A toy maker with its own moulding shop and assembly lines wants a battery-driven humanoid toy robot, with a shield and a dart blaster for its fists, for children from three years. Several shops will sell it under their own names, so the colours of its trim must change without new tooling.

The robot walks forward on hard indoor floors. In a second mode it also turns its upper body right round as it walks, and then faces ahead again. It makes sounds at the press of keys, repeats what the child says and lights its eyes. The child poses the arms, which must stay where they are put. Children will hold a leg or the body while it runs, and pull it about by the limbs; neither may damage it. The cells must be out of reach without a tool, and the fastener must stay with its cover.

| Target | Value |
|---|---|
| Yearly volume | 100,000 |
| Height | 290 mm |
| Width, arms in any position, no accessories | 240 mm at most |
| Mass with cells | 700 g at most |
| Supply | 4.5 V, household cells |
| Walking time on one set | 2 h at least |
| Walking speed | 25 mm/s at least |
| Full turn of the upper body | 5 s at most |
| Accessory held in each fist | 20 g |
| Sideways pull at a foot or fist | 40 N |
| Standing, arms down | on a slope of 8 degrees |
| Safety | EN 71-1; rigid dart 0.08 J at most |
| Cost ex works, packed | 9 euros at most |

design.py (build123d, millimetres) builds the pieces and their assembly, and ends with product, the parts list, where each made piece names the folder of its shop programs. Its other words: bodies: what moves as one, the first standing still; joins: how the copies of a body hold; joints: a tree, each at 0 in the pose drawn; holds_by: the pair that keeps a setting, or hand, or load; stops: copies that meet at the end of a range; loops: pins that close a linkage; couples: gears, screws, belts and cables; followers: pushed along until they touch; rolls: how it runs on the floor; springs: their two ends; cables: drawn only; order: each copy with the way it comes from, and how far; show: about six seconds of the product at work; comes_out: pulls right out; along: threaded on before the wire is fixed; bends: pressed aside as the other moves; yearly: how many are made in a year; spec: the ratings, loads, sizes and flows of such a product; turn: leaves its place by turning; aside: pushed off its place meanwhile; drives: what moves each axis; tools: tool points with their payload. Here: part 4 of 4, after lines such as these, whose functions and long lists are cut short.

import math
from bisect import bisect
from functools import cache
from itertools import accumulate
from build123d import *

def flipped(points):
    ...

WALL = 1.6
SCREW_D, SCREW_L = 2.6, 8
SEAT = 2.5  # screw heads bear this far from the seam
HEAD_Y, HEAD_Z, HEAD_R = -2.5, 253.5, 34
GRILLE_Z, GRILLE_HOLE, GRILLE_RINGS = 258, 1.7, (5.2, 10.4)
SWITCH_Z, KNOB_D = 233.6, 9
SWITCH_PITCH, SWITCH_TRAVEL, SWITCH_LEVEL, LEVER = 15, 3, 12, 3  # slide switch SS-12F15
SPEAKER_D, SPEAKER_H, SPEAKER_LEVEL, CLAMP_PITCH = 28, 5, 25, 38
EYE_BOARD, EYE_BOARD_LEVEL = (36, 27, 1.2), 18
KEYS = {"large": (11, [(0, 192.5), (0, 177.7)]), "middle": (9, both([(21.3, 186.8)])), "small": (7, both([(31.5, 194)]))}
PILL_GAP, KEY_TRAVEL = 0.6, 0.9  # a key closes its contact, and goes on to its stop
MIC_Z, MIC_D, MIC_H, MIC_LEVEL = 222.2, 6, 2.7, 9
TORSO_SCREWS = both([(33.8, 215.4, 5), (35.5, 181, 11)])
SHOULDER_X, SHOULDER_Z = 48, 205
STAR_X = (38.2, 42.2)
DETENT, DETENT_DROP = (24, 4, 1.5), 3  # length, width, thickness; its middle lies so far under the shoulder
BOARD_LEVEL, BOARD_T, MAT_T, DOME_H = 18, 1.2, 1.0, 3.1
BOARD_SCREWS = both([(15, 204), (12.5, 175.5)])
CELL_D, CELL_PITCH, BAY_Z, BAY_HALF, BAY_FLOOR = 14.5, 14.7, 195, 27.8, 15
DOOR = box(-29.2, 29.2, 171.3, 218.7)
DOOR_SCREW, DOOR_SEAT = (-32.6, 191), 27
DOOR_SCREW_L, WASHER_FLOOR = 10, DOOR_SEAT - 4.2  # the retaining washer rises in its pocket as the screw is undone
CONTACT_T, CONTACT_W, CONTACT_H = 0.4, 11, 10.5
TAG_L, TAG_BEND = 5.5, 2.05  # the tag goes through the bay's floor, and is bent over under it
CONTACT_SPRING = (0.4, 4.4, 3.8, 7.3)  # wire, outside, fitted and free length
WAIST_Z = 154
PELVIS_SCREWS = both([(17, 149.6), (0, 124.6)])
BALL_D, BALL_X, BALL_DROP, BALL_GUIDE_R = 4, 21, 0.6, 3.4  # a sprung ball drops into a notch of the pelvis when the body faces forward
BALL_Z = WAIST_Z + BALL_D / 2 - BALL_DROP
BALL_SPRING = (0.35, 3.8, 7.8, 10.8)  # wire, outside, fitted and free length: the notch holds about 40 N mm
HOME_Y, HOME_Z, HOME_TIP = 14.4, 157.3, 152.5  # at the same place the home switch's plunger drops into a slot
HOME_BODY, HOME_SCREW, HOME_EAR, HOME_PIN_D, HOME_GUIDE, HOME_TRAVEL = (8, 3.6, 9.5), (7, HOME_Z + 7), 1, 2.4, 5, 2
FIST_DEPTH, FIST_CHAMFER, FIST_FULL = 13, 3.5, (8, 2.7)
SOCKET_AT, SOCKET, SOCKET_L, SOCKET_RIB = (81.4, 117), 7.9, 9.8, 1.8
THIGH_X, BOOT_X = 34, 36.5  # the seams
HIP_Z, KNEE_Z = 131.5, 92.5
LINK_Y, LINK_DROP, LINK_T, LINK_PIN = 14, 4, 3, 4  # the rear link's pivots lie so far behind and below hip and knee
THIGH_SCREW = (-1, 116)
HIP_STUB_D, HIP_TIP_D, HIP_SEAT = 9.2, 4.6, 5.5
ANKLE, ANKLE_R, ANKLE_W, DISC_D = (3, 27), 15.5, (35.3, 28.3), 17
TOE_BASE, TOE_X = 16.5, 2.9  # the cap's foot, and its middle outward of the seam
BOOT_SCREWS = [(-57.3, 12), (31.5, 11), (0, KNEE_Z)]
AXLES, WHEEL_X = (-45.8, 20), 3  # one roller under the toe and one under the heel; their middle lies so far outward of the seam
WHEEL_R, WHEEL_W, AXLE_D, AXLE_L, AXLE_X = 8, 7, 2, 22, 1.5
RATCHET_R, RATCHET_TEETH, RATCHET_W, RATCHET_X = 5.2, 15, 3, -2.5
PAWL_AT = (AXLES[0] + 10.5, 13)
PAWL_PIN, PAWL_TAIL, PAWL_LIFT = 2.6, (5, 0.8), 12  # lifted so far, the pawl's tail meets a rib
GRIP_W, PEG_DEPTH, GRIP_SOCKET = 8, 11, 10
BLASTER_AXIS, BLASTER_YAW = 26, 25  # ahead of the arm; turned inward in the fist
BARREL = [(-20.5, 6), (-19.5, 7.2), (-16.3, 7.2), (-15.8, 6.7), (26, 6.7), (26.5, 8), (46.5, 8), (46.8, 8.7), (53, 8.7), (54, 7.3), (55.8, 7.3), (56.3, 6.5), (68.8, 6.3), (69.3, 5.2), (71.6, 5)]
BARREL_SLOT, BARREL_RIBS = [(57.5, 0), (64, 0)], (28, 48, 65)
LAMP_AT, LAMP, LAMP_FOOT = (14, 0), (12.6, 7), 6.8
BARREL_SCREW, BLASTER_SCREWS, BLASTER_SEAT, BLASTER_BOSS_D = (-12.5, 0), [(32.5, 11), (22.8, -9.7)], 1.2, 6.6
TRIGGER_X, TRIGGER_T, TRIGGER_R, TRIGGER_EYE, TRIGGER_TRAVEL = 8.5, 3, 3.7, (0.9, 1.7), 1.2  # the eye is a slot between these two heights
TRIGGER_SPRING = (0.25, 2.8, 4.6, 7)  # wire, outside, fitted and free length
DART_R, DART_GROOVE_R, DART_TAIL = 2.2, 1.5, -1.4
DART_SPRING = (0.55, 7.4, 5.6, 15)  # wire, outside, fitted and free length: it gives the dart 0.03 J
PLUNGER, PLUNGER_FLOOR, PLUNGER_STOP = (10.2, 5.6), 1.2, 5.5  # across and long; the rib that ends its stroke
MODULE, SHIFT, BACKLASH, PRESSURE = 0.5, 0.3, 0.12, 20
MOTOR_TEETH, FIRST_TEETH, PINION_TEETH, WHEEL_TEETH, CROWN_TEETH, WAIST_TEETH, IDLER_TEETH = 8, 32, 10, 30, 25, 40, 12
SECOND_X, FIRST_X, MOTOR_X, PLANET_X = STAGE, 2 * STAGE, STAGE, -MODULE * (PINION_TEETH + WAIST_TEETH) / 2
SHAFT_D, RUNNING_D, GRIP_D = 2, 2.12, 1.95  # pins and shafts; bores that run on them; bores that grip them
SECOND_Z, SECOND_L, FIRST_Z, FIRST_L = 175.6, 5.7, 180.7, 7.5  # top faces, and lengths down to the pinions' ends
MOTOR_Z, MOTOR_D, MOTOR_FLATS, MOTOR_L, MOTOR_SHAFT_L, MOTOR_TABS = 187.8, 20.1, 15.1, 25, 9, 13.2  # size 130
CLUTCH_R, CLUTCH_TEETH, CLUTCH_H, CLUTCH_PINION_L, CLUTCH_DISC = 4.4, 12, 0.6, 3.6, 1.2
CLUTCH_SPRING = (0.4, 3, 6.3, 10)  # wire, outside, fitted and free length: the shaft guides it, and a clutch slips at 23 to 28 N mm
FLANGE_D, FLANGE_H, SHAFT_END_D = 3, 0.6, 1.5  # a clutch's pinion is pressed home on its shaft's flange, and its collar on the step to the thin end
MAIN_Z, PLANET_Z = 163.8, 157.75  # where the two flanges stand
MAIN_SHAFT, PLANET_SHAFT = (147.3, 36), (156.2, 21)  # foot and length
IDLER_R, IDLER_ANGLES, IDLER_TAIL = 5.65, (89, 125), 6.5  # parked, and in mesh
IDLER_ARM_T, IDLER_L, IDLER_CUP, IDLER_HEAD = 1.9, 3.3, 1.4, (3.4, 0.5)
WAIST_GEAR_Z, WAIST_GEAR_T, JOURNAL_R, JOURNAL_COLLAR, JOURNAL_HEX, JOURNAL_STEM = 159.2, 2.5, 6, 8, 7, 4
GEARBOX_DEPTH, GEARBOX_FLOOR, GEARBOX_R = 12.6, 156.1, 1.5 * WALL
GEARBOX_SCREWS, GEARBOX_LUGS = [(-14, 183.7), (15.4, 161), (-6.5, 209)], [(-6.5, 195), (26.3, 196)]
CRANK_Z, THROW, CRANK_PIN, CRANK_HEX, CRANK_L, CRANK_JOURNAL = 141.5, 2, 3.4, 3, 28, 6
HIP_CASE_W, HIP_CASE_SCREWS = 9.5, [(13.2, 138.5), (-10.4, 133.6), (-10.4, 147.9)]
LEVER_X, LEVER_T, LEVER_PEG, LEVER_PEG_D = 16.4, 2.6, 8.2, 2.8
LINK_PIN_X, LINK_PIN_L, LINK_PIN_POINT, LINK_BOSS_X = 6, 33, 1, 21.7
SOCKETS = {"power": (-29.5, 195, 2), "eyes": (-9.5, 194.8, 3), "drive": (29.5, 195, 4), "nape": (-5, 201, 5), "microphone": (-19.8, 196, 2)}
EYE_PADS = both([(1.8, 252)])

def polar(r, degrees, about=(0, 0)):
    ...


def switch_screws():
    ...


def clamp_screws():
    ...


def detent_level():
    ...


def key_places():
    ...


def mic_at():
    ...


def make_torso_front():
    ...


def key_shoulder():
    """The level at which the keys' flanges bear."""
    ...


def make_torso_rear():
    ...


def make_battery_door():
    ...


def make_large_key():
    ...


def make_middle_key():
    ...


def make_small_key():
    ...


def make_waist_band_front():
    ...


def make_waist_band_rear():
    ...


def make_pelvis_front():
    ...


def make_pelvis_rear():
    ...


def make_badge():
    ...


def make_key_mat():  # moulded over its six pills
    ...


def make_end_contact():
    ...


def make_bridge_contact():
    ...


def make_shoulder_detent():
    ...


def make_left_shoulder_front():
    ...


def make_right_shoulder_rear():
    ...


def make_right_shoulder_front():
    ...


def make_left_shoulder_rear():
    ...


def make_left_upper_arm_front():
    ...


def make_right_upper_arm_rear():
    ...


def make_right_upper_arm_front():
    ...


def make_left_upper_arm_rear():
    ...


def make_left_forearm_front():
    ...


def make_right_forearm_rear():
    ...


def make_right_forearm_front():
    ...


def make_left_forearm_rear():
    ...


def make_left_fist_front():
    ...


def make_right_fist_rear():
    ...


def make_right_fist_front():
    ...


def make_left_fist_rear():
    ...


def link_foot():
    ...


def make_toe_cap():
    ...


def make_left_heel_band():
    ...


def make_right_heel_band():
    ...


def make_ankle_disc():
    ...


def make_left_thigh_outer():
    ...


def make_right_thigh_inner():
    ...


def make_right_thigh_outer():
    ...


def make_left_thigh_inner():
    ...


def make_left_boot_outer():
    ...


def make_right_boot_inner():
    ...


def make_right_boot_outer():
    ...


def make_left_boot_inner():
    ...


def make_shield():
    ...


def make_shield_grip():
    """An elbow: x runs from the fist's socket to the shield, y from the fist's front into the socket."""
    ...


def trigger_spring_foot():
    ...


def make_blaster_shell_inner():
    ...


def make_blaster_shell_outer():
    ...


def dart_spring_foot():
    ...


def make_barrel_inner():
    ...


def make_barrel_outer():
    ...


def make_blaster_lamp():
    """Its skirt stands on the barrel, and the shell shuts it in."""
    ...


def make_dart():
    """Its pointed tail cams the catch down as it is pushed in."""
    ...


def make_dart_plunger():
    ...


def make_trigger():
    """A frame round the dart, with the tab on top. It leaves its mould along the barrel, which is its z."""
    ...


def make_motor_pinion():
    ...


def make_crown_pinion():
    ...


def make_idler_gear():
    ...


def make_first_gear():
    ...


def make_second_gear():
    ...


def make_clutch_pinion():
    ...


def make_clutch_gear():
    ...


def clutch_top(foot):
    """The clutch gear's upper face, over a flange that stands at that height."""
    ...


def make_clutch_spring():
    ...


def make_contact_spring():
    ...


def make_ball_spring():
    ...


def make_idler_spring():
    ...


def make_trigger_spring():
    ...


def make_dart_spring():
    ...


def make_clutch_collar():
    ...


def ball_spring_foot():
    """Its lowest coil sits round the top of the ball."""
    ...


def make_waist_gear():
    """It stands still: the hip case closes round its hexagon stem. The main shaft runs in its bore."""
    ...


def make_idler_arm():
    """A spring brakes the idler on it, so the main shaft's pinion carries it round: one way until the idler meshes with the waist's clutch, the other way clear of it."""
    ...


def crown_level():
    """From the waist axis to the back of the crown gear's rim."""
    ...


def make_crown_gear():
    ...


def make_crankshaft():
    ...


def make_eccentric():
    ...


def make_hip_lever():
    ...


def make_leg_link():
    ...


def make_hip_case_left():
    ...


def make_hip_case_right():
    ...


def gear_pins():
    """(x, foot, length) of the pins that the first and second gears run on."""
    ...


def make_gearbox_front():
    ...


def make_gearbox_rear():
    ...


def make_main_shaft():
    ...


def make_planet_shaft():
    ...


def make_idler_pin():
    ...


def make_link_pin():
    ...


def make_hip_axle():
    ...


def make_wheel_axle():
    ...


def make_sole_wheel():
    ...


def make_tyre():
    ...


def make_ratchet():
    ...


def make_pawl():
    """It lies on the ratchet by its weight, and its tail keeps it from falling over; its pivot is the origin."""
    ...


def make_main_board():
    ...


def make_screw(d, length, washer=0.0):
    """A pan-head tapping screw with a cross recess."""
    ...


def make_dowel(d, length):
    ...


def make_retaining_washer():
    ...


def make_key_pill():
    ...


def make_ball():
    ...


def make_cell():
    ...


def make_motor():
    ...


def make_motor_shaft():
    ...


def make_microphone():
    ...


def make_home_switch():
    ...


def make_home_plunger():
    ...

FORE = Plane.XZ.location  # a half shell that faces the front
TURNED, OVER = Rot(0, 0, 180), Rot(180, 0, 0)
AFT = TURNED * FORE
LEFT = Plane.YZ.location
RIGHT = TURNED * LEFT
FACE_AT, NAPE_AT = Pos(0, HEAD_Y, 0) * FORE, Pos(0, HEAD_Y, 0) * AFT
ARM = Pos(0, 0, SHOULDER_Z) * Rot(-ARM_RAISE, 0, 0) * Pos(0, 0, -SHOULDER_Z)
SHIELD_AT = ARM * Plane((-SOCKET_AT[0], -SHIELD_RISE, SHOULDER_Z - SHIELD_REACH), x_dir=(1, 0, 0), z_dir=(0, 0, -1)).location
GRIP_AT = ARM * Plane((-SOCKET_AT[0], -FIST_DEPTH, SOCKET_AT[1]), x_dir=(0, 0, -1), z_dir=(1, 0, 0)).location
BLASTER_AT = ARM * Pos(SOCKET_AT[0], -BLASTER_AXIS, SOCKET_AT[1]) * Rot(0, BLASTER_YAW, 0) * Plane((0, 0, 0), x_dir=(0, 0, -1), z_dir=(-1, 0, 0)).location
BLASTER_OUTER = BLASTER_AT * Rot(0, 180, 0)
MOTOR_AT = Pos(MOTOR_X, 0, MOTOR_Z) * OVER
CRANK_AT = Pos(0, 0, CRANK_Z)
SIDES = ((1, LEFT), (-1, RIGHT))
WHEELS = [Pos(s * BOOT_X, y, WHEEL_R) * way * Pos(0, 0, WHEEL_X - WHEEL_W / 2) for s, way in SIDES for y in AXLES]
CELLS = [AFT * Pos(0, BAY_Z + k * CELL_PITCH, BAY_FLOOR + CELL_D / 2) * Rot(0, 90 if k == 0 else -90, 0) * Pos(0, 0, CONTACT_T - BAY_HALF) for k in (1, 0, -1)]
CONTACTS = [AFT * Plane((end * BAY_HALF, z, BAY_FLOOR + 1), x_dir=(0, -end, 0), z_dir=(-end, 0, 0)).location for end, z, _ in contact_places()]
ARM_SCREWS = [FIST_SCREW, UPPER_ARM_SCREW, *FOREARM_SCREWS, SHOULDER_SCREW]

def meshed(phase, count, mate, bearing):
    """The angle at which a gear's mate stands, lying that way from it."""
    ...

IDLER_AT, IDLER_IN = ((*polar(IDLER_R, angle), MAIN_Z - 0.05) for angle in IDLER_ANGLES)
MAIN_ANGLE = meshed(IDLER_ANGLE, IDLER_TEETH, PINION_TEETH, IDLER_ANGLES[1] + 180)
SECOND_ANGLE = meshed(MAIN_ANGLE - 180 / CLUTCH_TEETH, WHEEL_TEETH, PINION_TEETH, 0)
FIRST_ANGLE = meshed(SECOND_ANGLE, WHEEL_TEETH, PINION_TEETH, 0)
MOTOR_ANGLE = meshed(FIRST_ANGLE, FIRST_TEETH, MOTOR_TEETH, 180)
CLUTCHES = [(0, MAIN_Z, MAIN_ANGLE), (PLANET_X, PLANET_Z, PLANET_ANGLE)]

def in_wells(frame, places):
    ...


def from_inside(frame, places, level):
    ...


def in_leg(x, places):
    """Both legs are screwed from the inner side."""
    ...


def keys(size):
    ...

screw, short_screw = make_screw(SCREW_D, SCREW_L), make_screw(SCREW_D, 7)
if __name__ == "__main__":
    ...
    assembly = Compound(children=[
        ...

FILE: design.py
        *[at * short_screw for at in from_inside(NAPE_AT, clamp_screws(), SPEAKER_LEVEL - SPEAKER_H - WALL)],  # Speaker screw
        *[at * make_screw(2.2, 5) for at in from_inside(NAPE_AT, switch_screws(), SWITCH_LEVEL - 0.4)],  # Switch screw
        FORE * make_torso_front(),  # Torso front
        AFT * make_torso_rear(),  # Torso rear
        AFT * make_battery_door(),  # Battery door
        *[at * make_large_key() for at in keys("large")],  # Large key
        *[at * make_middle_key() for at in keys("middle")],  # Middle key
        *[at * make_small_key() for at in keys("small")],  # Small key
        FORE * Pos(0, 0, BOARD_LEVEL + BOARD_T) * make_key_mat(),  # Key mat
        *[FORE * Pos(*at, BOARD_LEVEL + BOARD_T + PILL_GAP) * make_key_pill() for _, at in key_places()],  # Key pill
        AFT * Pos(0, 0, -BOARD_LEVEL - BOARD_T) * make_main_board(),  # Main board
        FORE * Pos(*mic_at(), MIC_LEVEL) * make_microphone(),  # Microphone
        *[at * make_end_contact() for at in CONTACTS[::3]],  # End contact
        *[at * make_bridge_contact() for at in CONTACTS[1:3]],  # Bridge contact
        *[at * make_contact_spring() for at in CELLS],  # Contact spring
        *[at * Pos(0, 0, CONTACT_SPRING[2]) * make_cell() for at in CELLS],  # Cell
        *[half * Pos(s * sum(STAR_X) / 2 - DETENT[1] / 2, SHOULDER_Z - DETENT_DROP, detent_level()) * LEFT * make_shoulder_detent() for half in (FORE, AFT) for s in (1, -1)],  # Shoulder detent
        FORE * make_waist_band_front(),  # Waist band front
        AFT * make_waist_band_rear(),  # Waist band rear
        *[at * screw for at in in_wells(AFT, TORSO_SCREWS)],  # Torso screw
        *[at * screw for at in from_inside(FORE, BOARD_SCREWS, BOARD_LEVEL)],  # Board screw
        AFT * Pos(*DOOR_SCREW, DOOR_SEAT) * make_screw(2.2, DOOR_SCREW_L),  # Door screw
        AFT * Pos(*DOOR_SCREW, WASHER_FLOOR) * make_retaining_washer(),  # Retaining washer
        FORE * make_gearbox_front(),  # Gearbox front
        AFT * make_gearbox_rear(),  # Gearbox rear
        *[at * screw for at in in_wells(FORE, GEARBOX_SCREWS)],  # Gearbox screw
        *[FORE * Pos(*at) * screw for at in GEARBOX_LUGS],  # Gearbox lug screw
        MOTOR_AT * make_motor(),  # Motor
        MOTOR_AT * make_motor_shaft(),  # Motor shaft
        Pos(MOTOR_X, 0, MOTOR_Z - MOTOR_SHAFT_L - 0.2) * Rot(0, 0, MOTOR_ANGLE) * make_motor_pinion(),  # Motor pinion
        Pos(FIRST_X, 0, FIRST_Z) * Rot(0, 0, FIRST_ANGLE) * OVER * make_first_gear(),  # First gear
        Pos(SECOND_X, 0, SECOND_Z) * Rot(0, 0, SECOND_ANGLE) * OVER * make_second_gear(),  # Second gear
        Pos(FIRST_X, 0, gear_pins()[0][1]) * make_dowel(SHAFT_D, gear_pins()[0][2]),  # First pin
        Pos(SECOND_X, 0, gear_pins()[1][1]) * make_dowel(SHAFT_D, gear_pins()[1][2]),  # Second pin
        Pos(0, 0, MAIN_SHAFT[0]) * make_main_shaft(),  # Main shaft
        Pos(PLANET_X, 0, PLANET_SHAFT[0]) * make_planet_shaft(),  # Planet shaft
        *[Pos(x, 0, foot + FLANGE_H + CLUTCH_PINION_L) * Rot(0, 0, angle) * make_clutch_pinion() for x, foot, angle in CLUTCHES],  # Clutch pinion
        *[Pos(x, 0, clutch_top(foot)) * Rot(0, 0, angle - 180 / CLUTCH_TEETH) * OVER * make_clutch_gear() for x, foot, angle in CLUTCHES],  # Clutch gear
        *[Pos(x, 0, clutch_top(foot)) * make_clutch_spring() for x, foot, _ in CLUTCHES],  # Clutch spring
        *[Pos(x, 0, clutch_top(foot) + CLUTCH_SPRING[2]) * make_clutch_collar() for x, foot, _ in CLUTCHES],  # Clutch collar
        Pos(0, 0, IDLER_AT[2] - IDLER_ARM_T) * Rot(0, 0, IDLER_ANGLES[0]) * make_idler_arm(),  # Idler arm
        Pos(IDLER_AT) * Rot(0, 0, meshed(MAIN_ANGLE, PINION_TEETH, IDLER_TEETH, IDLER_ANGLES[0])) * make_idler_gear(),  # Idler gear
        Pos(IDLER_AT) * Pos(0, 0, IDLER_L - IDLER_CUP) * make_idler_spring(),  # Idler spring
        Pos(IDLER_AT) * Pos(0, 0, -IDLER_ARM_T) * make_idler_pin(),  # Idler pin
        Pos(0, 0, WAIST_GEAR_Z + WAIST_GEAR_T) * OVER * make_waist_gear(),  # Waist gear
        Pos(BALL_X, 0, BALL_Z) * make_ball(),  # Waist ball
        Pos(BALL_X, 0, ball_spring_foot()) * make_ball_spring(),  # Ball spring
        Pos(0, HOME_Y, HOME_Z) * make_home_switch(),  # Home switch
        Pos(0, HOME_Y, HOME_Z) * make_home_plunger(),  # Home switch plunger
        AFT * Pos(-HOME_SCREW[0], HOME_SCREW[1], GEARBOX_DEPTH + HOME_EAR) * make_screw(2.2, 5),  # Home switch screw
        Pos(0, 0, MAIN_SHAFT[0]) * Rot(0, 0, 180 / PINION_TEETH) * make_crown_pinion(),  # Crown pinion
        LEFT * make_hip_case_left(),  # Hip case left
        RIGHT * make_hip_case_right(),  # Hip case right
        *[at * screw for at in in_wells(RIGHT, flipped(HIP_CASE_SCREWS))],  # Hip case screw
        Pos(0, 0, HIP_Z) * LEFT * make_hip_axle(),  # Hip axle
        CRANK_AT * LEFT * Rot(0, 0, 90) * make_crankshaft(),  # Crankshaft
        CRANK_AT * Pos(crown_level(), 0, 0) * RIGHT * Rot(0, 0, 90) * make_crown_gear(),  # Crown gear
        *[CRANK_AT * side * Rot(0, 0, 90 * s) * make_eccentric() for s, side in SIDES],  # Eccentric
        *[Pos(s * LEVER_X, 0, HIP_Z) * side * make_hip_lever() for s, side in SIDES],  # Hip lever
        *[Pos(s * LINK_PIN_X, LINK_Y, HIP_Z - LINK_DROP) * side * make_link_pin() for s, side in SIDES],  # Link pin
        *[Pos(s * (THIGH_X - LINK_T / 2), LINK_Y, HIP_Z - LINK_DROP) * side * make_leg_link() for s, side in SIDES],  # Leg link
        *[Pos(s * (THIGH_X + HIP_SEAT), 0, HIP_Z) * side * make_screw(SCREW_D, SCREW_L, 6.5) for s, side in SIDES],  # Hip screw
        FORE * make_pelvis_front(),  # Pelvis front
        AFT * make_pelvis_rear(),  # Pelvis rear
        FORE * make_badge(),  # Badge
        *[at * screw for at in in_wells(AFT, PELVIS_SCREWS)],  # Pelvis screw
        ARM * FORE * make_left_shoulder_front(),  # Left shoulder front
        ARM * AFT * make_left_shoulder_rear(),  # Left shoulder rear
        ARM * FORE * make_left_upper_arm_front(),  # Left upper arm front
        ARM * AFT * make_left_upper_arm_rear(),  # Left upper arm rear
        ARM * FORE * make_left_forearm_front(),  # Left forearm front
        ARM * AFT * make_left_forearm_rear(),  # Left forearm rear
        ARM * FORE * make_left_fist_front(),  # Left fist front
        ARM * AFT * make_left_fist_rear(),  # Left fist rear
        *[at * screw for at in in_wells(ARM * AFT, flipped(ARM_SCREWS))],  # Left arm screw
        ARM * FORE * make_right_shoulder_front(),  # Right shoulder front
        ARM * AFT * make_right_shoulder_rear(),  # Right shoulder rear
        ARM * FORE * make_right_upper_arm_front(),  # Right upper arm front
        ARM * AFT * make_right_upper_arm_rear(),  # Right upper arm rear
        ARM * FORE * make_right_forearm_front(),  # Right forearm front
        ARM * AFT * make_right_forearm_rear(),  # Right forearm rear
        ARM * FORE * make_right_fist_front(),  # Right fist front
        ARM * AFT * make_right_fist_rear(),  # Right fist rear
        *[at * screw for at in in_wells(ARM * AFT, ARM_SCREWS)],  # Right arm screw
        Pos(THIGH_X, 0, 0) * LEFT * make_left_thigh_outer(),  # Left thigh outer
        Pos(THIGH_X, 0, 0) * RIGHT * make_left_thigh_inner(),  # Left thigh inner
        Pos(-THIGH_X, 0, 0) * RIGHT * make_right_thigh_outer(),  # Right thigh outer
        Pos(-THIGH_X, 0, 0) * LEFT * make_right_thigh_inner(),  # Right thigh inner
        *[at * screw for at in in_leg(THIGH_X, [THIGH_SCREW])],  # Thigh screw
        Pos(BOOT_X, 0, 0) * LEFT * make_left_boot_outer(),  # Left boot outer
        Pos(BOOT_X, 0, 0) * RIGHT * make_left_boot_inner(),  # Left boot inner
        Pos(-BOOT_X, 0, 0) * RIGHT * make_right_boot_outer(),  # Right boot outer
        Pos(-BOOT_X, 0, 0) * LEFT * make_right_boot_inner(),  # Right boot inner
        *[at * screw for at in in_leg(BOOT_X, BOOT_SCREWS)],  # Boot screw
        *[Pos(s * (BOOT_X + TOE_X), 0, TOE_BASE) * make_toe_cap() for s in (1, -1)],  # Toe cap
        Pos(BOOT_X, 0, 0) * AFT * make_left_heel_band(),  # Left heel band
        Pos(-BOOT_X, 0, 0) * AFT * make_right_heel_band(),  # Right heel band
        *[Pos(s * BOOT_X, *ANKLE) * side * Pos(0, 0, ANKLE_W[w != s] - 0.6) * make_ankle_disc() for s in (1, -1) for w, side in SIDES],  # Ankle disc
        *[Pos(s * BOOT_X, y, WHEEL_R) * way * Pos(0, 0, AXLE_X - AXLE_L / 2) * make_wheel_axle() for s, way in SIDES for y in AXLES],  # Wheel axle
        *[at * make_sole_wheel() for at in WHEELS],  # Sole wheel
        *[at * Pos(0, 0, 1) * make_tyre() for at in WHEELS],  # Tyre
        *[Pos(s * (BOOT_X + RATCHET_X) - RATCHET_W / 2, AXLES[0], WHEEL_R) * LEFT * make_ratchet() for s in (1, -1)],  # Ratchet
        *[Pos(s * (BOOT_X + RATCHET_X) - RATCHET_W / 2, *PAWL_AT) * LEFT * make_pawl() for s in (1, -1)],  # Pawl
        SHIELD_AT * make_shield(),  # Shield
        GRIP_AT * make_shield_grip(),  # Shield grip
        BLASTER_AT * make_blaster_shell_inner(),  # Blaster shell inner
        BLASTER_OUTER * make_blaster_shell_outer(),  # Blaster shell outer
        BLASTER_AT * make_barrel_inner(),  # Barrel inner
        BLASTER_OUTER * make_barrel_outer(),  # Barrel outer
        *[BLASTER_AT * Pos(*LAMP_AT) * way * Pos(0, 0, LAMP_FOOT) * make_blaster_lamp() for way in (Rot(), OVER)],  # Blaster lamp
        BLASTER_AT * Rot(90, 0, 0) * make_dart(),  # Dart
        BLASTER_AT * Pos(DART_TAIL, 0) * Rot(0, -90, 0) * make_dart_plunger(),  # Dart plunger
        BLASTER_AT * Pos(dart_spring_foot(), 0) * Rot(0, 90, 0) * make_dart_spring(),  # Dart spring
        BLASTER_AT * Pos(TRIGGER_X, 0) * Rot(0, 90, 0) * make_trigger(),  # Trigger
        BLASTER_AT * Pos(TRIGGER_X, trigger_spring_foot()) * Rot(-90, 0, 0) * make_trigger_spring(),  # Trigger spring
        BLASTER_AT * Pos(*BARREL_SCREW, SEAT) * short_screw,  # Barrel screw
        *[BLASTER_AT * Pos(*at, BLASTER_SEAT) * make_screw(2.2, 5) for at in BLASTER_SCREWS],  # Blaster screw
    ])


# ---------------------------------------------------------------- product

WHITE, RED, GREY, DARK, BLACK, NATURAL = (f"{colour} plastic" for colour in ("#f1efe9", "#d8201f", "#8f9194", "#4d4d4f", "#1b1b1c", "#ece8dc"))
POM = "acetal (POM)"
X, Y, Z = Vector(1, 0, 0), Vector(0, 1, 0), Vector(0, 0, 1)
HANDS = (("Left", 1, 1), ("Right", -1, 2))  # name, side, number of the copy
BLASTER_TURN, SHIELD_SWEEP = [-76, 134], [-272, 45]  # until the blaster meets fist or forearm; until the shield meets the boot
SWEEPS = {"Left": {"after": {"blaster.turn": BLASTER_YAW}}, "Right": {"range": SHIELD_SWEEP}}  # an empty arm turns all round
ARM_PARTS = ("fist", "upper arm", "forearm", "shoulder")
KEY_COPIES = [(f"{size.capitalize()} key-{k + 1}", at) for size, (_, places) in KEYS.items() for k, at in enumerate(places)]
ARM_BACK, BLASTER_SIDE, BLASTER_AHEAD, BLASTER_UP = Plane(ARM * AFT).z_dir, Plane(BLASTER_AT).z_dir, Plane(BLASTER_AT).x_dir, Plane(BLASTER_AT).y_dir
DART_STROKE, DART_OUT = PLUNGER_STOP - DART_TAIL, BARREL[-1][0] - DART_TAIL + 1
CROWN_RATIO, WHEEL_RATIO = CROWN_TEETH / PINION_TEETH, WHEEL_TEETH / PINION_TEETH
IDLER_SWING, PINION_R = IDLER_ANGLES[1] - IDLER_ANGLES[0], MODULE * PINION_TEETH / 2
WAIST_RATIO = WHEEL_RATIO * WAIST_TEETH / PINION_TEETH  # turns of the main shaft in the gearbox, to one of the upper body


def made(material, finish, *names, **words):
    return {name: {"folder": name.lower().replace(" ", "_"), "material": material, "finish": finish, **words} for name in names}


def bought(what, *names, **words):
    return {name: {"bought": what, **words} for name in names}


def pairs(name, halves=("front", "rear")):
    return [f"{hand} {name} {half}" for hand, _, _ in HANDS for half in halves]


def one(*names):
    return [f"{name}-1" for name in names]


def some(name, *numbers):
    return [f"{name}-{number}" for number in numbers]


def run(name, first, last):
    return some(name, *range(first, last + 1))


def axle_parts(k):
    return [f"Wheel axle-{k}", f"Sole wheel-{k}", f"Tyre-{k}", *([f"Ratchet-{(k + 1) // 2}"] if k % 2 else [])]


def hinge(name, on, at, axis, **words):
    return {"name": name, "type": "hinge", "on": on, "moves": name, "at": list(at), "axis": list(axis), **words}


def geared(follows, drive, ratio, *between):
    return {"follows": follows, "drive": drive, "ratio": ratio, "between": list(between)}


def put(copies, way=None, travel=40):
    step = {"put": [copies if copies[0] == "@" or copies[-1].isdigit() else f"{copies}-1"] if isinstance(copies, str) else copies}
    return step if way is None else {**step, "from": [round(v, 4) for v in way], "travel": travel}


def group(name, *steps):
    return {"group": name, "steps": list(steps)}


def wire(d, colour, start, leaves, *points):
    """A lead in the upper body. It leaves its first point one way, and the last of the points is the way in which it arrives."""
    *spots, arrives = Vector(start), *map(Vector, points)
    ways = [leaves, *((c - b).normalized() + (b - a).normalized() for a, b, c in zip(spots, spots[1:], spots[2:])), arrives]
    return {"d": d, "finish": f"{colour} plastic", "through": [["waist", [round(v, 2) for v in at], [round(v, 3) for v in way.normalized()]] for at, way in zip(spots, ways)]}


def plug(name, pin):
    x, z, pins = SOCKETS[name]
    return x + 1.25 * ((pins + 1) / 2 - pin), -BOARD_LEVEL, z


def slack(about, r, depths, angles):
    """Loose turns in a lead. They let it be plugged in while the chest and the head's halves lie beside the body."""
    count = math.ceil(abs(angles[1] - angles[0]) / 60)
    turns = [[a + (b - a) * k / count for a, b in (depths, angles)] for k in range(count + 1)]
    return [(x, y, z) for y, angle in turns for x, z in [polar(r, angle, about)]]


def contact_tag(k):
    return tuple((CONTACTS[k] * Pos(0, -TAG_BEND - 2 * CONTACT_T, 2.1)).position)


def switch_tag(x):
    return x, HEAD_Y + SWITCH_LEVEL - 8.9, SWITCH_Z


def motor_tag(side):
    return MOTOR_X + side * MOTOR_TABS / 2, 0, MOTOR_Z + MOTOR_L + 3


def home_tag(side):
    return 2 * side, HOME_Y + HOME_BODY[1] / 2 + 2, HOME_Z + HOME_BODY[2] - 2


def in_fist(side):
    return [round(v, 3) for v in (ARM * Pos(side * SOCKET_AT[0], -FIST_DEPTH / 2, SOCKET_AT[1])).position]


def in_blaster(x, y):
    return [round(v, 3) for v in (BLASTER_AT * Pos(x, y)).position]

def slide(name, on, at, axis, travel, **words):
    return {"name": name, "type": "slide", "on": on, "moves": name, "at": list(at), "axis": list(axis), "range": [0, travel], **words}


def arm_steps(hand):
    screws, name = run(f"{hand} arm screw", 1, 5), hand.lower()
    halves = [group(f"{name} {part}", put(f"{hand} {part} front"), put(f"{hand} {part} rear", ARM_BACK), put(screws[k], ARM_BACK)) for k, part in enumerate(ARM_PARTS[:2])]
    forearm = [put(f"{hand} forearm front"), put(f"@{name} fist", ARM_BACK), put(f"@{name} upper arm", ARM_BACK), put(f"{hand} forearm rear", ARM_BACK), put(screws[2:4], ARM_BACK)]
    return [*halves, group(f"{name} arm", *forearm, put(f"{hand} shoulder front", -ARM_BACK), put(f"{hand} shoulder rear", ARM_BACK), put(screws[4], ARM_BACK))]


def leg_steps(hand, side, k):
    name, inward, steps = hand.lower(), X * -side, []
    for n in (2 * k - 1, 2 * k):
        ratchet = [put(f"Ratchet-{k}", inward)] if n % 2 else []
        wheels = [put(f"{part}-{n}", -inward) for part in ("Sole wheel", "Tyre")]
        steps.append(group(f"axle {n}", put(f"Wheel axle-{n}"), *ratchet, *wheels))
    steps.append(group(f"{name} thigh", put(f"{hand} thigh outer"), put(f"Leg link-{k}", inward), put(f"{hand} thigh inner", inward), put(f"Thigh screw-{k}", inward)))
    pawl = {**put(f"Pawl-{k}", inward, 70), "turn": {"at": [side * BOOT_X, *PAWL_AT], "axis": list(X), "angle": -40}}
    inside = [f"@axle {2 * k}", f"Toe cap-{k}", f"{hand} heel band", f"@{name} thigh", f"{hand} boot inner", run("Boot screw", 3 * k - 2, 3 * k)]
    boot = [put(f"{hand} boot outer"), put(f"@axle {2 * k - 1}", inward, 70), pawl, *(put(part, inward, 70) for part in inside)]
    return [*steps, group(f"{name} leg", *boot, put(f"Ankle disc-{2 * k - 1}", X), put(f"Ankle disc-{2 * k}", -X))]


def rolled_in(unit, pitch_x, angle, away, bearing):
    """A gear unit is lowered into the open gearbox beside its mate, and rolls into mesh about their pitch point."""
    x, y = (round(v, 3) for v in polar(away, bearing))
    return {**put(unit), "turn": {"at": [pitch_x, 0, MAIN_Z], "axis": list(Z), "angle": angle}, "path": [[x, y, 0], [x, y - 50, 0]]}


def clutch_steps(k):
    return [put(f"Clutch {part}-{k}", Z) for part in ("pinion", "gear", "spring", "collar")]


product = {
    "name": "Walking toy robot with shield and blaster",
    "yearly": 100000,
    "pieces": {
        **made("ABS", WHITE, "Head front", "Head rear", "Torso front", "Torso rear", "Battery door", "Pelvis front", "Pelvis rear", *pairs("shoulder")),
        **made("ABS", WHITE, "Shield", "Shield grip", "Blaster shell inner", "Blaster shell outer", "Dart", "Trigger", "Speaker clamp"),
        **made("ABS", RED, "Crown stripe", "Waist band front", "Waist band rear", "Toe cap", "Left heel band", "Right heel band"),
        **made("ABS", GREY, "Ear", "Switch knob", "Large key", "Middle key", "Small key", "Badge", "Ankle disc", "Barrel inner", "Barrel outer", "Gearbox front", "Gearbox rear"),
        **made("ABS", DARK, *pairs("upper arm"), *pairs("fist"), *pairs("thigh", ("outer", "inner")), *pairs("boot", ("outer", "inner"))),
        **made("ABS", BLACK, *pairs("forearm"), "Eye mask"),
        **made("ABS", "#35c04a plastic", "Blaster lamp"),
        **made("PC", "clear", "Visor"),
        **made("PC", RED, "Eye lens"),
        **made(POM, NATURAL, "Motor pinion", "First gear", "Second gear", "Clutch gear", "Clutch pinion", "Idler gear", "Idler arm", "Waist gear", "Crown pinion", "Crown gear"),
        **made(POM, NATURAL, "Hip case left", "Hip case right", "Eccentric", "Ratchet", "Pawl", "Clutch collar", "Dart plunger"),
        **made(POM, GREY, "Leg link", "Sole wheel"),
        **made(POM, DARK, "Hip lever"),
        **made(POM, NATURAL, "Shoulder detent", flexible=True),
        **made("TPE", "#3a3a3c rubber", "Tyre"),
        **made("silicone", "light grey rubber", "Key mat"),
        **made("steel DC01", "nickel", "End contact", "Bridge contact", set=True),
        **made("spring steel", "nickel", "Contact spring"),
        **made("spring steel", "steel", "Clutch spring", "Ball spring", "Idler spring", "Dart spring", "Trigger spring"),
        **made("cold-heading steel C10C", "steel", "Main shaft", "Planet shaft", "Wheel axle", "Link pin", "Idler pin"),
        **made("mild steel S235", "steel", "Crankshaft"),
        **made("steel C45", "steel", "Hip axle"),
        **made("FR4", "green", "Main board", "Eye board"),
        **bought("TAPPING 2.6x8", *(f"{place} screw" for place in ("Head", "Torso", "Board", "Gearbox", "Gearbox lug", "Hip case", "Pelvis", "Left arm", "Right arm", "Thigh", "Boot"))),
        **bought("TAPPING 2.6x10", "Eye board screw"),
        **bought("TAPPING 2.6x7", "Mask screw", "Speaker screw", "Barrel screw"),
        **bought("TAPPING 2.2x5", "Switch screw", "Home switch screw", "Blaster screw"),
        **bought(f"TAPPING 2.2x{DOOR_SCREW_L}", "Door screw"),
        **bought("washer-head tapping screw 2.6 x 8", "Hip screw", material="steel", finish="zinc steel", grams=0.6, threads=[{"male": True, "d": SCREW_D, "pitch": -1.17, "from": [0, 0, 0], "to": [0, 0, -SCREW_L]}]),
        **bought("ISO2338 2x12", "First pin"),
        **bought("ISO2338 2x10", "Second pin"),
        **bought("nylon retaining washer for a 2.2 screw, 4.4 x 0.4", "Retaining washer", material="nylon", finish=NATURAL, grams=0.01),  # it keeps the screw in the door
        **bought("BALL 4", "Waist ball"),
        **bought("CELL AA", "Cell"),
        **bought("small brushed DC motor 130, 6 V, 12500 rpm", "Motor", material="steel", finish="zinc steel", grams=16.6),
        **bought("small brushed DC motor 130, 6 V, 12500 rpm", "Motor shaft", material="steel", finish="steel", grams=0.27),
        **bought("loudspeaker, mylar cone, 28 mm, 8 ohm, 0.5 W", "Speaker", material="zinc steel", finish="zinc steel", grams=5.5),
        **bought("electret microphone, 6 mm, with solder pads", "Microphone", material="aluminium", finish="aluminium", grams=0.25),
        **bought("slide switch SPDT SS-12F15 with ears, 3 mm travel, 0.5 A", "Power switch", material="steel", finish="zinc steel", grams=1.1),
        **bought("slide switch SPDT SS-12F15 with ears, 3 mm travel, 0.5 A", "Power switch lever", material=POM, finish=BLACK, grams=0.2),
        **bought("detector switch SPST with ear, sprung round plunger, closes after 0.5 of 2 mm travel, 5 V 10 mA", "Home switch", material=POM, finish=BLACK, grams=0.45),
        **bought("detector switch SPST with ear, sprung round plunger, closes after 0.5 of 2 mm travel, 5 V 10 mA", "Home switch plunger", material=POM, finish=NATURAL, grams=0.05),
        **bought("keypad pill of carbon-filled conductive silicone, 3 x 0.5, under 100 ohm", "Key pill", material="silicone", finish="black rubber", grams=0.005),
    },
    "bodies": {
        "pelvis": [*one("Pelvis front", "Pelvis rear", "Badge", "Hip case left", "Hip case right", "Hip axle", "Waist gear"), *run("Hip case screw", 1, 3), *run("Pelvis screw", 1, 3), *run("Link pin", 1, 2), *run("Hip screw", 1, 2)],
        "waist": [
            *one("Head front", "Head rear", "Crown stripe", "Visor", "Eye mask", "Eye lens", "Eye board", "Speaker", "Speaker clamp", "Power switch"),
            *one("Torso front", "Torso rear", "Battery door", "Door screw", "Retaining washer", "Key mat", "Main board", "Microphone", "Waist band front", "Waist band rear"),
            *one("Gearbox front", "Gearbox rear", "Motor", "First pin", "Second pin", "Ball spring", "Home switch", "Home switch screw"),
            *run("Mask screw", 1, 4), *run("Key pill", 1, 6),
            *(copy for name in ("Ear", "Eye board screw", "Speaker screw", "Switch screw", "End contact", "Bridge contact", "Gearbox lug screw") for copy in run(name, 1, 2)),
            *(copy for name in ("Contact spring", "Cell", "Gearbox screw") for copy in run(name, 1, 3)),
            *(copy for name in ("Head screw", "Torso screw", "Board screw", "Shoulder detent") for copy in run(name, 1, 4)),
        ],
        "crank": [*one("Crankshaft", "Crown gear"), *run("Eccentric", 1, 2)],
        # A clutch gear runs loose on its shaft, and drives it through its sprung teeth until they slip
        "main shaft": one("Main shaft", "Crown pinion", "Clutch pinion", "Clutch gear", "Clutch spring", "Clutch collar"),
        "planet shaft": ["Planet shaft-1", "Clutch pinion-2", "Clutch gear-2", "Clutch spring-2", "Clutch collar-2"],
        "second gear": one("Second gear"),
        "first gear": one("First gear"),
        "rotor": one("Motor shaft", "Motor pinion"),
        "idler arm": one("Idler arm", "Idler pin", "Idler spring"),
        "idler": one("Idler gear"),
        "ball": one("Waist ball"),
        "home": one("Home switch plunger"),
        "power": one("Power switch lever", "Switch knob"),
        "blaster": [*one("Blaster shell inner", "Blaster shell outer", "Barrel inner", "Barrel outer", "Barrel screw", "Dart spring", "Trigger spring"), *run("Blaster lamp", 1, 2), *run("Blaster screw", 1, 2)],
        "trigger": one("Trigger"),
        "dart": one("Dart"),
        "plunger": one("Dart plunger"),
        **{f"{hand.lower()} shoulder": [*(f"{hand} {part} {half}-1" for part in ARM_PARTS for half in ("front", "rear")), *run(f"{hand} arm screw", 1, 5), *held] for (hand, _, _), held in zip(HANDS, ([], one("Shield", "Shield grip")))},
        **{f"{hand.lower()} hip": [*one(f"{hand} thigh outer", f"{hand} thigh inner"), f"Thigh screw-{k}", f"Hip lever-{k}"] for hand, _, k in HANDS},
        **{f"{hand.lower()} knee": [*one(f"{hand} boot outer", f"{hand} boot inner", f"{hand} heel band"), f"Toe cap-{k}", *run("Boot screw", 3 * k - 2, 3 * k), *run("Ankle disc", 2 * k - 1, 2 * k)] for hand, _, k in HANDS},
        **{f"{hand.lower()} {part}": [f"{name}-{k}"] for hand, _, k in HANDS for part, name in (("link", "Leg link"), ("pawl", "Pawl"))},
        **{f"{hand.lower()} {end} wheels": axle_parts(2 * k - j) for hand, _, k in HANDS for end, j in (("front", 1), ("rear", 0))},
        **{f"key {k + 1}": [copy] for k, (copy, _) in enumerate(KEY_COPIES)},
    },
    "joins": [
        *([a, b, "press"] for a, b in (
            one("Motor pinion", "Motor shaft"), one("Crown pinion", "Main shaft"), one("Clutch pinion", "Main shaft"), ("Clutch pinion-2", "Planet shaft-1"),
            one("Clutch collar", "Main shaft"), ("Clutch collar-2", "Planet shaft-1"), one("Switch knob", "Power switch lever"), one("Microphone", "Torso front"),
            one("Idler pin", "Idler arm"), one("Waist band front", "Waist band rear"), *zip(run("Shoulder detent", 1, 4), one("Torso front", "Torso front", "Torso rear", "Torso rear")),
            one("Crown gear", "Crankshaft"), ("Eccentric-1", "Crankshaft-1"), ("Eccentric-2", "Crankshaft-1"), one("Link pin", "Hip case left"), ("Link pin-2", "Hip case right-1"),
            *zip(run("Sole wheel", 1, 4), run("Wheel axle", 1, 4)), *zip(run("Tyre", 1, 4), run("Sole wheel", 1, 4)), *zip(run("Ratchet", 1, 2), some("Wheel axle", 1, 3)),
        )),
        [*one("Shield grip", "Right fist front"), "press"],  # a taper peg: a hand turns it through 100 degrees, or pulls it free and lifts the shield off
        *([a, b, "glue"] for a, b in (  # solvent cement
            one("Badge", "Pelvis front"), one("Shield", "Shield grip"),
            *zip(run("Ankle disc", 1, 4), one("Left boot outer", "Left boot inner", "Right boot inner", "Right boot outer")),
        )),
        *([copy, "Torso rear-1", "stake"] for copy in run("End contact", 1, 2) + run("Bridge contact", 1, 2)),  # their tags are bent over
        [*one("Battery door", "Torso rear"), "snap"],
        *(["Key mat-1", pill, "overmould"] for pill in run("Key pill", 1, 6)),
        *([spring, plate, "solder"] for spring, plate in zip(run("Contact spring", 1, 3), ("Bridge contact-1", "Bridge contact-2", "End contact-2"))),
    ],
    "joints": [
        hinge("waist", "pelvis", (0, 0, WAIST_Z), Z, holds_by=one("Waist ball", "Pelvis rear")),
        hinge("crank", "pelvis", (0, 0, CRANK_Z), X),
        hinge("main shaft", "waist", (0, 0, MAIN_Z), Z),
        hinge("second gear", "waist", (SECOND_X, 0, SECOND_Z), Z),
        hinge("first gear", "waist", (FIRST_X, 0, FIRST_Z), Z),
        hinge("rotor", "waist", (MOTOR_X, 0, MOTOR_Z), Z),
        hinge("planet shaft", "waist", (PLANET_X, 0, PLANET_Z), Z),
        hinge("idler arm", "waist", (0, 0, MAIN_Z), Z, range=[0, IDLER_SWING]),
        hinge("idler", "idler arm", IDLER_AT, Z),
        slide("ball", "waist", (BALL_X, 0, BALL_Z), Z, BALL_DROP + 0.1),  # out of notch and slot, ball and plunger ride on the pelvis
        slide("home", "waist", (0, HOME_Y, HOME_Z), Z, HOME_TRAVEL),
        *(joint for hand, side, k in HANDS for name in [hand.lower()] for joint in (
            hinge(f"{name} shoulder", "waist", (side * SHOULDER_X, 0, SHOULDER_Z), X, holds_by=[f"Shoulder detent-{k}", f"{hand} shoulder front-1"], **SWEEPS[hand]),
            hinge(f"{name} hip", "pelvis", (side * THIGH_X, 0, HIP_Z), X),
            hinge(f"{name} knee", f"{name} hip", (side * THIGH_X, 0, KNEE_Z), X),
            hinge(f"{name} link", "pelvis", (side * THIGH_X, LINK_Y, HIP_Z - LINK_DROP), X),
            hinge(f"{name} front wheels", f"{name} knee", (side * BOOT_X, AXLES[0], WHEEL_R), X),
            hinge(f"{name} rear wheels", f"{name} knee", (side * BOOT_X, AXLES[1], WHEEL_R), X),
            hinge(f"{name} pawl", f"{name} knee", (side * BOOT_X, *PAWL_AT), X, range=[-PAWL_LIFT, 2]),
        )),
        {"name": "blaster", "type": "turn-slide", "on": "left shoulder", "moves": "blaster", "at": in_fist(1), "axis": list(-ARM_BACK), "range": {"slide": [0, PEG_DEPTH + 1], "turn": BLASTER_TURN}, "comes_out": True, "holds_by": one("Blaster shell inner", "Left fist front")},
        slide("trigger", "blaster", in_blaster(TRIGGER_X, 0), -BLASTER_UP, TRIGGER_TRAVEL),
        slide("dart", "blaster", in_blaster(BARREL_RIBS[0], 0), BLASTER_AHEAD, DART_OUT, comes_out=True, after={"trigger": TRIGGER_TRAVEL}, holds_by=one("Trigger", "Dart")),
        slide("plunger", "blaster", in_blaster(DART_TAIL, 0), BLASTER_AHEAD, DART_STROKE),
        slide("power", "waist", (-SWITCH_TRAVEL / 2, HEAD_Y + SWITCH_LEVEL, SWITCH_Z), X, SWITCH_TRAVEL),
        *(slide(f"key {k + 1}", "waist", (x, -key_shoulder(), z), Y, KEY_TRAVEL) for k, (_, (x, z)) in enumerate(KEY_COPIES)),
    ],
    "stops": [
        *({"joint": "idler arm", "at": at, "between": one("Idler arm", "Gearbox front")} for at in (0, IDLER_SWING)),
        *({"joint": "right shoulder", "at": at, "between": one("Shield", "Right boot outer")} for at in SHIELD_SWEEP),
        *({"joint": "blaster.turn", "at": at, "between": one(*pair)} for at, pair in zip(BLASTER_TURN, (("Blaster shell inner", "Left fist front"), ("Blaster shell outer", "Left forearm front")))),
        *({"joint": "power", "at": at, "between": one("Power switch lever", "Power switch")} for at in (0, SWITCH_TRAVEL)),
        *({"joint": f"{hand.lower()} pawl", "at": -PAWL_LIFT, "between": [f"Pawl-{k}", f"{hand} boot inner-1"]} for hand, _, k in HANDS),
        *({"joint": "trigger", "at": at, "between": one("Trigger", "Barrel inner")} for at in (0, TRIGGER_TRAVEL)),
        {"joint": "plunger", "at": DART_STROKE, "between": one("Dart plunger", "Barrel inner")},
        *({"joint": "home", "at": at, "between": one("Home switch plunger", "Home switch")} for at in (0, HOME_TRAVEL)),
        *({"joint": f"key {k + 1}", "at": at, "between": [copy, stop]} for k, (copy, _) in enumerate(KEY_COPIES) for at, stop in ((0, "Torso front-1"), (KEY_TRAVEL, "Main board-1"))),
    ],
    "loops": [loop for hand, side, _ in HANDS for name in [hand.lower()] for loop in (
        {"between": [f"{name} hip", "crank"], "at": [side * (LEVER_X + LEVER_T / 2), 0, CRANK_Z + side * THROW], "axis": list(X), "type": "slot", "along": list(Z)},
        {"between": [f"{name} link", f"{name} knee"], "at": [side * THIGH_X, *link_foot()], "axis": list(X)},
    )],
    "couples": [
        # These hold in walking, with the idler parked and the ball in its notch
        geared("main shaft", "crank", -CROWN_RATIO, *one("Crown pinion", "Crown gear")),
        geared("second gear", "main shaft", -WHEEL_RATIO, *one("Second gear", "Clutch gear")),
        geared("first gear", "second gear", -WHEEL_RATIO, *one("First gear", "Second gear")),
        geared("rotor", "first gear", -FIRST_TEETH / MOTOR_TEETH, *one("Motor pinion", "First gear")),
        geared("idler", "main shaft", -PINION_TEETH / IDLER_TEETH, *one("Idler gear", "Clutch pinion")),
        geared("planet shaft", "waist", WAIST_TEETH / PINION_TEETH, "Clutch pinion-2", "Waist gear-1"),
    ],
    "followers": [
        *({"joint": f"{hand.lower()} pawl", "between": [f"Pawl-{k}", f"Ratchet-{k}"], "toward": 1} for hand, _, k in HANDS),
        {"joint": "ball", "between": one("Waist ball", "Pelvis rear", "Pelvis front"), "toward": -1},
        {"joint": "home", "between": one("Home switch plunger", "Pelvis rear", "Pelvis front"), "toward": -1},
        {"joint": "plunger", "between": one("Dart plunger", "Dart"), "toward": 1},
    ],
    "springs": [
        {"copy": "Ball spring-1", "from": ["ball", [BALL_X, 0, ball_spring_foot()]], "to": ["waist", [BALL_X, 0, ball_spring_foot() + BALL_SPRING[2]]]},
        {"copy": "Dart spring-1", "from": ["blaster", in_blaster(dart_spring_foot(), 0)], "to": ["plunger", in_blaster(dart_spring_foot() + DART_SPRING[2], 0)]},
        {"copy": "Trigger spring-1", "from": ["blaster", in_blaster(TRIGGER_X, trigger_spring_foot())], "to": ["trigger", in_blaster(TRIGGER_X, trigger_spring_foot() + TRIGGER_SPRING[2])]},
    ],
    "bends": [*([f"Shoulder detent-{k + 1}", f"{hand} shoulder front-1"] for k, hand in enumerate(("Left", "Right", "Right", "Left"))), *(["Key mat-1", copy] for copy, _ in KEY_COPIES)],
    "rolls": {"along": list(-Y), "wheels": [[f"{hand.lower()} {end} wheels", f"Tyre-{2 * k - j}"] for hand, _, k in HANDS for end, j in (("front", 1), ("rear", 0))]},  # the legs push it on in steps, against the pawls
    "drives": [{"joint": "crank", "by": one("Motor", "Motor shaft"), "rated": 0.05, "peak": 0.06, "speed": 430}],  # 90 to 1; the clutch limits the peak, and keeps the motor from stalling
    "tools": [{"on": f"{hand} fist front-1", "at": in_fist(side), "payload_kg": 0.02} for hand, side, _ in HANDS],
    # One rail: 4.5 V from three AA cells, 0.45 A in use (power plug), through a resettable fuse of 0.75 A on the main board and the slide switch (nape plug).
    # Motor, 0.3 A, and 0.75 A as it starts: bridge of four 4 A MOSFETs, drive plug.
    # Home switch, open while the body faces forward: an input of the voice chip, drive plug. The chip turns the body until it opens, and does so first whenever it finds it closed.
    # Speaker, 8 ohm: one MOSFET and 10 ohm in series, nape plug. Eye board, 20 mA: voice chip, eyes plug.
    # Microphone: voice chip, microphone plug. The six keys close pads on the board. There is no stop button: the switch cuts the supply.
    "cables": [
        wire(1.0, "red", contact_tag(0), -Y, (24.8, 8, 212.5), (18, 6.5, 217), (0, 7.5, 217), (-12, 9, 213), *slack((-24, 199), 9, (8, -5), (80, 530)), (-30.6, -11.5, 195.5), plug("power", 2), -Y),
        wire(1.0, "black", contact_tag(3), -Y, (-25.5, 8.5, 182), *slack((-24, 199), 7.3, (7, -5), (300, 890)), (-29.2, -11.5, 195.3), plug("power", 1), -Y),
        wire(1.0, "yellow", motor_tag(1), Z, (20.3, 2, 218.3), (24.5, 4.5, 214), *slack((29.6, 205.5), 4.8, (5, -6), (170, 900)), (27.5, -10.5, 197), plug("drive", 3), -Y),
        wire(1.0, "blue", motor_tag(-1), Z, (7, 1.5, 219.2), (20, 4.5, 218.1), (25.7, 6, 213.5), *slack((29.6, 205.5), 3.5, (6, -4.5), (170, 900)), (26.2, -8, 198), plug("drive", 4), -Y),
        *(wire(0.8, "grey", home_tag(side), Y, (2 * side + 4, 21.8 - side / 2, 166.5), (17, 18.5 - side / 2, 169), (26, 13.5 - side / 2, 169.9), (31 - side / 2, 7, 172), (32 - side / 2, -7, 172), (29.5 - side / 2, -15, 175), (25 - side / 2, -14.5, 187), *slack((17, 200), 8 - side / 2, (-13.5, -12), (250, 30)), (29.5 - side / 2, -11.5, 197.5), plug("drive", pin), -Y) for side, pin in ((-1, 1), (1, 2))),
        *(wire(1.0, "red", plug("nape", pin), Y, (-0.2 - 1.25 * pin - 1.5, -12.5, 203), (-1.8 - 1.2 * pin, -8, 214), (-0.5 - 1.2 * pin, -3, 222), (-1.5 - 1.2 * pin, -2.5, 231), *slack((0, 250), 10.5 + 1.2 * pin, (-3, -7), (210, -40)), (x + 1.5, -4.5, 235), switch_tag(x), Y) for pin, x in ((1, 0), (2, 3))),
        *(wire(0.8, "white", plug("nape", pin), Y, (-1.2 - 1.25 * pin, -12.5, 203), (-1.2 - 1.1 * pin, -7, 213), (-0.5 - pin, 0.5, 221), (-1 - pin, 1, 231), *slack((0, 252), 8 + pin, (2, 8), (205, -50)), (x + 1, 13.5, 247.5), (x, HEAD_Y + SPEAKER_LEVEL - 3.9, GRILLE_Z - 8.9), Y) for pin, x in ((4, -1.3), (5, 1.3))),
        *(wire(0.8, colour, plug("eyes", pin), Y, (-9 - 0.8 * pin, -12.5, 197), (-8.5 - 0.5 * pin, -10, 209), (-4.8 - 0.5 * pin, -4.5, 219), (-4.2 - 0.5 * pin, -3.6, 224), (-4.5 - 0.5 * pin, -4, 231), *slack((0, 252), 8 + pin / 2, (-9, -12), (210, -30)), (x + 1, -16, 250.5), (x, HEAD_Y - EYE_BOARD_LEVEL, z), -Y) for colour, pin, (x, z) in zip(("orange", "black"), (1, 3), EYE_PADS[::-1])),
        *(wire(0.8, colour, plug("microphone", pin), Y, (-17 - 1.25 * pin, -13, 198), (-14 - pin, -11.5, 210), (-11, -6, 215.5 + pin), (-5, 3 - pin / 2, 215.3 + pin), (x, -2.5, 218.5), (x, 0.2 - MIC_LEVEL, mic_at()[1]), -Y) for colour, pin, x in (("black", 1, 1.1), ("green", 2, -1.1))),
    ],
    "order": [
        # Everything that is pressed is pressed on the bench, against a flange, a step or an anvil, before a case closes
        group("idler", put("Idler arm"), put("Idler gear", Z), put("Idler spring", Z), put("Idler pin", Z)),
        group("main shaft", put("Main shaft"), *clutch_steps(1), put("@idler", -Z), put("Waist gear", -Z), put("Crown pinion", -Z)),
        group("crank", put("Crankshaft"), put("Crown gear", X)),
        group("right case", put("Hip case right"), put("Link pin-2", -X)),
        group(
            "hips", put("Hip case left"), put("Link pin-1", X), put("@crank", -X), put("Hip axle", -X, 70), put("@main shaft", -X), put("@right case", -X), put(run("Hip case screw", 1, 3), -X),
            *(put(f"{name}-{k}", X * side) for _, side, k in HANDS for name in ("Eccentric", "Hip lever")),
        ),
        group("planet", put("Planet shaft"), *clutch_steps(2)),
        group("second gear", put("Second pin"), put("Second gear", Z)),
        group("first gear", put("First pin"), put("First gear", Z)),
        group("motor", put(one("Motor", "Motor shaft")), put("Motor pinion", -Z)),
        # The gearbox's rear half lies open in a nest, and each unit drops into its grooves
        put("Gearbox rear"), put("@motor", -Y, 50),
        rolled_in("@first gear", MOTOR_X + MODULE * MOTOR_TEETH / 2, -18, 1.2, -30),
        rolled_in("@second gear", FIRST_X - PINION_R, 12, 1.5, -155),
        rolled_in("@hips", SECOND_X - PINION_R, 20, 1.2, -150),
        rolled_in("@planet", PLANET_X + PINION_R, 16, 1, -160),
        *(put(part, -Y, 50) for part in ("Waist ball", "Ball spring", "Gearbox front")), put(run("Gearbox screw", 1, 3), -Y),
        put(one("Home switch", "Home switch plunger"), Y), put("Home switch screw", Y),
        group("pelvis front", put("Pelvis front"), put("Badge", -Y)),
        put("@pelvis front", -Y), put("Pelvis rear", Y), put(run("Pelvis screw", 1, 3), Y),
        *(step for hand, side, k in HANDS for step in (*leg_steps(hand, side, k), put(f"@{hand.lower()} leg", X * side), put(f"Hip screw-{k}", X * side))),
        put("Waist band rear", Y), put("Waist band front", -Y),
        *(group(f"contact {k + 1}", put(plate), put(f"Contact spring-{k + 1}", X * (-1) ** k)) for k, plate in enumerate(("Bridge contact-1", "Bridge contact-2", "End contact-2"))),
        group("back", put("Torso rear"), put("End contact", Y), *(put(f"@contact {k}", Y) for k in (1, 2, 3)), put(run("Shoulder detent", 3, 4), -Y)),
        put("@back", Y), put(run("Gearbox lug screw", 1, 2), -Y),
        *(step for hand, _, _ in HANDS for step in (*arm_steps(hand), put(f"@{hand.lower()} arm", -Y))),
        group("mat", put("Key mat"), put(run("Key pill", 1, 6), Y)),
        group("chest", put("Torso front"), put([copy for copy, _ in KEY_COPIES], Y), put("@mat", Y), put("Main board", Y), put(run("Board screw", 1, 4), Y), put("Microphone", Y), put(run("Shoulder detent", 1, 2), Y)),
        group("eyes", put("Eye mask"), put("Eye lens", Y), put("Eye board", Y), put(run("Eye board screw", 1, 2), Y)),
        group("face", put("Head front"), put("Visor", Y), put("@eyes", Y), put(run("Mask screw", 1, 4), Y), put(run("Ear", 1, 2), Y), put("Crown stripe", Y)),
        group("nape", put("Head rear"), put("Speaker", -Y), put("Speaker clamp", -Y), put(run("Speaker screw", 1, 2), -Y), put(one("Power switch", "Power switch lever"), -Y), put(run("Switch screw", 1, 2), -Y), put("Switch knob", Y)),
        # Face, nape, back and drive are each wired on the bench, and plugged into the board while the chest lies open
        put("@chest", -Y, 50), put(run("Torso screw", 1, 4), Y),
        put("@face", -Y), put("@nape", Y), put(run("Head screw", 1, 4), Y),
        put(run("Cell", 1, 3), Y), put("Retaining washer", Y),
        {**put("Battery door"), "turn": {"at": [-DOOR[1][0], 31, BAY_Z], "axis": list(Z), "angle": 7}, "path": [[1, 0.4, 0], [0.5, 3, 0], [0, 30, 0]]}, put("Door screw", Y),
        group("catch", put("Trigger"), put("Trigger spring", -BLASTER_UP)),
        group("barrel", put("Barrel outer"), *(put(part, BLASTER_SIDE) for part in ("Dart plunger", "Dart spring", "@catch", "Barrel inner", "Barrel screw"))),
        group(
            "blaster", put("Blaster shell outer"), *(put(part, BLASTER_SIDE) for part in ("Blaster lamp-2", "@barrel", "Blaster lamp-1", "Blaster shell inner", run("Blaster screw", 1, 2))),
            {**put("Dart", BLASTER_AHEAD, 80), "aside": {"Trigger-1": [round(v, 4) for v in -BLASTER_UP * TRIGGER_TRAVEL]}},
        ),
        group("shield", put("Shield grip"), put("Shield", Plane(SHIELD_AT).z_dir)),
        put("@blaster", -ARM_BACK),
        {**put("@shield"), "path": [list(-ARM_BACK * (PEG_DEPTH + 5)), list(-ARM_BACK * (PEG_DEPTH + 5) + Plane(SHIELD_AT).z_dir * 50)]},
    ],
    "show": [
        {"light": True, "move": {"key 1": KEY_TRAVEL}, "seconds": 0.4},
        {"move": {"key 1": 0, "left shoulder": -30, "right shoulder": 20}, "seconds": 0.6},
        {"move": {"crank": 720, "roll": 60}, "seconds": 1.7, "steady": True},
        {"move": {"idler arm": IDLER_SWING}, "seconds": 0.1},
        {"move": {"crank": 720 - 360 * WAIST_RATIO / CROWN_RATIO, "waist": 360, "roll": 215}, "seconds": 4.2, "steady": True},
        {"move": {"idler arm": 0, "trigger": TRIGGER_TRAVEL}, "seconds": 0.2},
        {"move": {"dart": DART_OUT}, "seconds": 0.2},
    ],
    "spec": {"volts": 4.5, "size": [None, None, 290], "grams": 620, "use": "toy"},
}
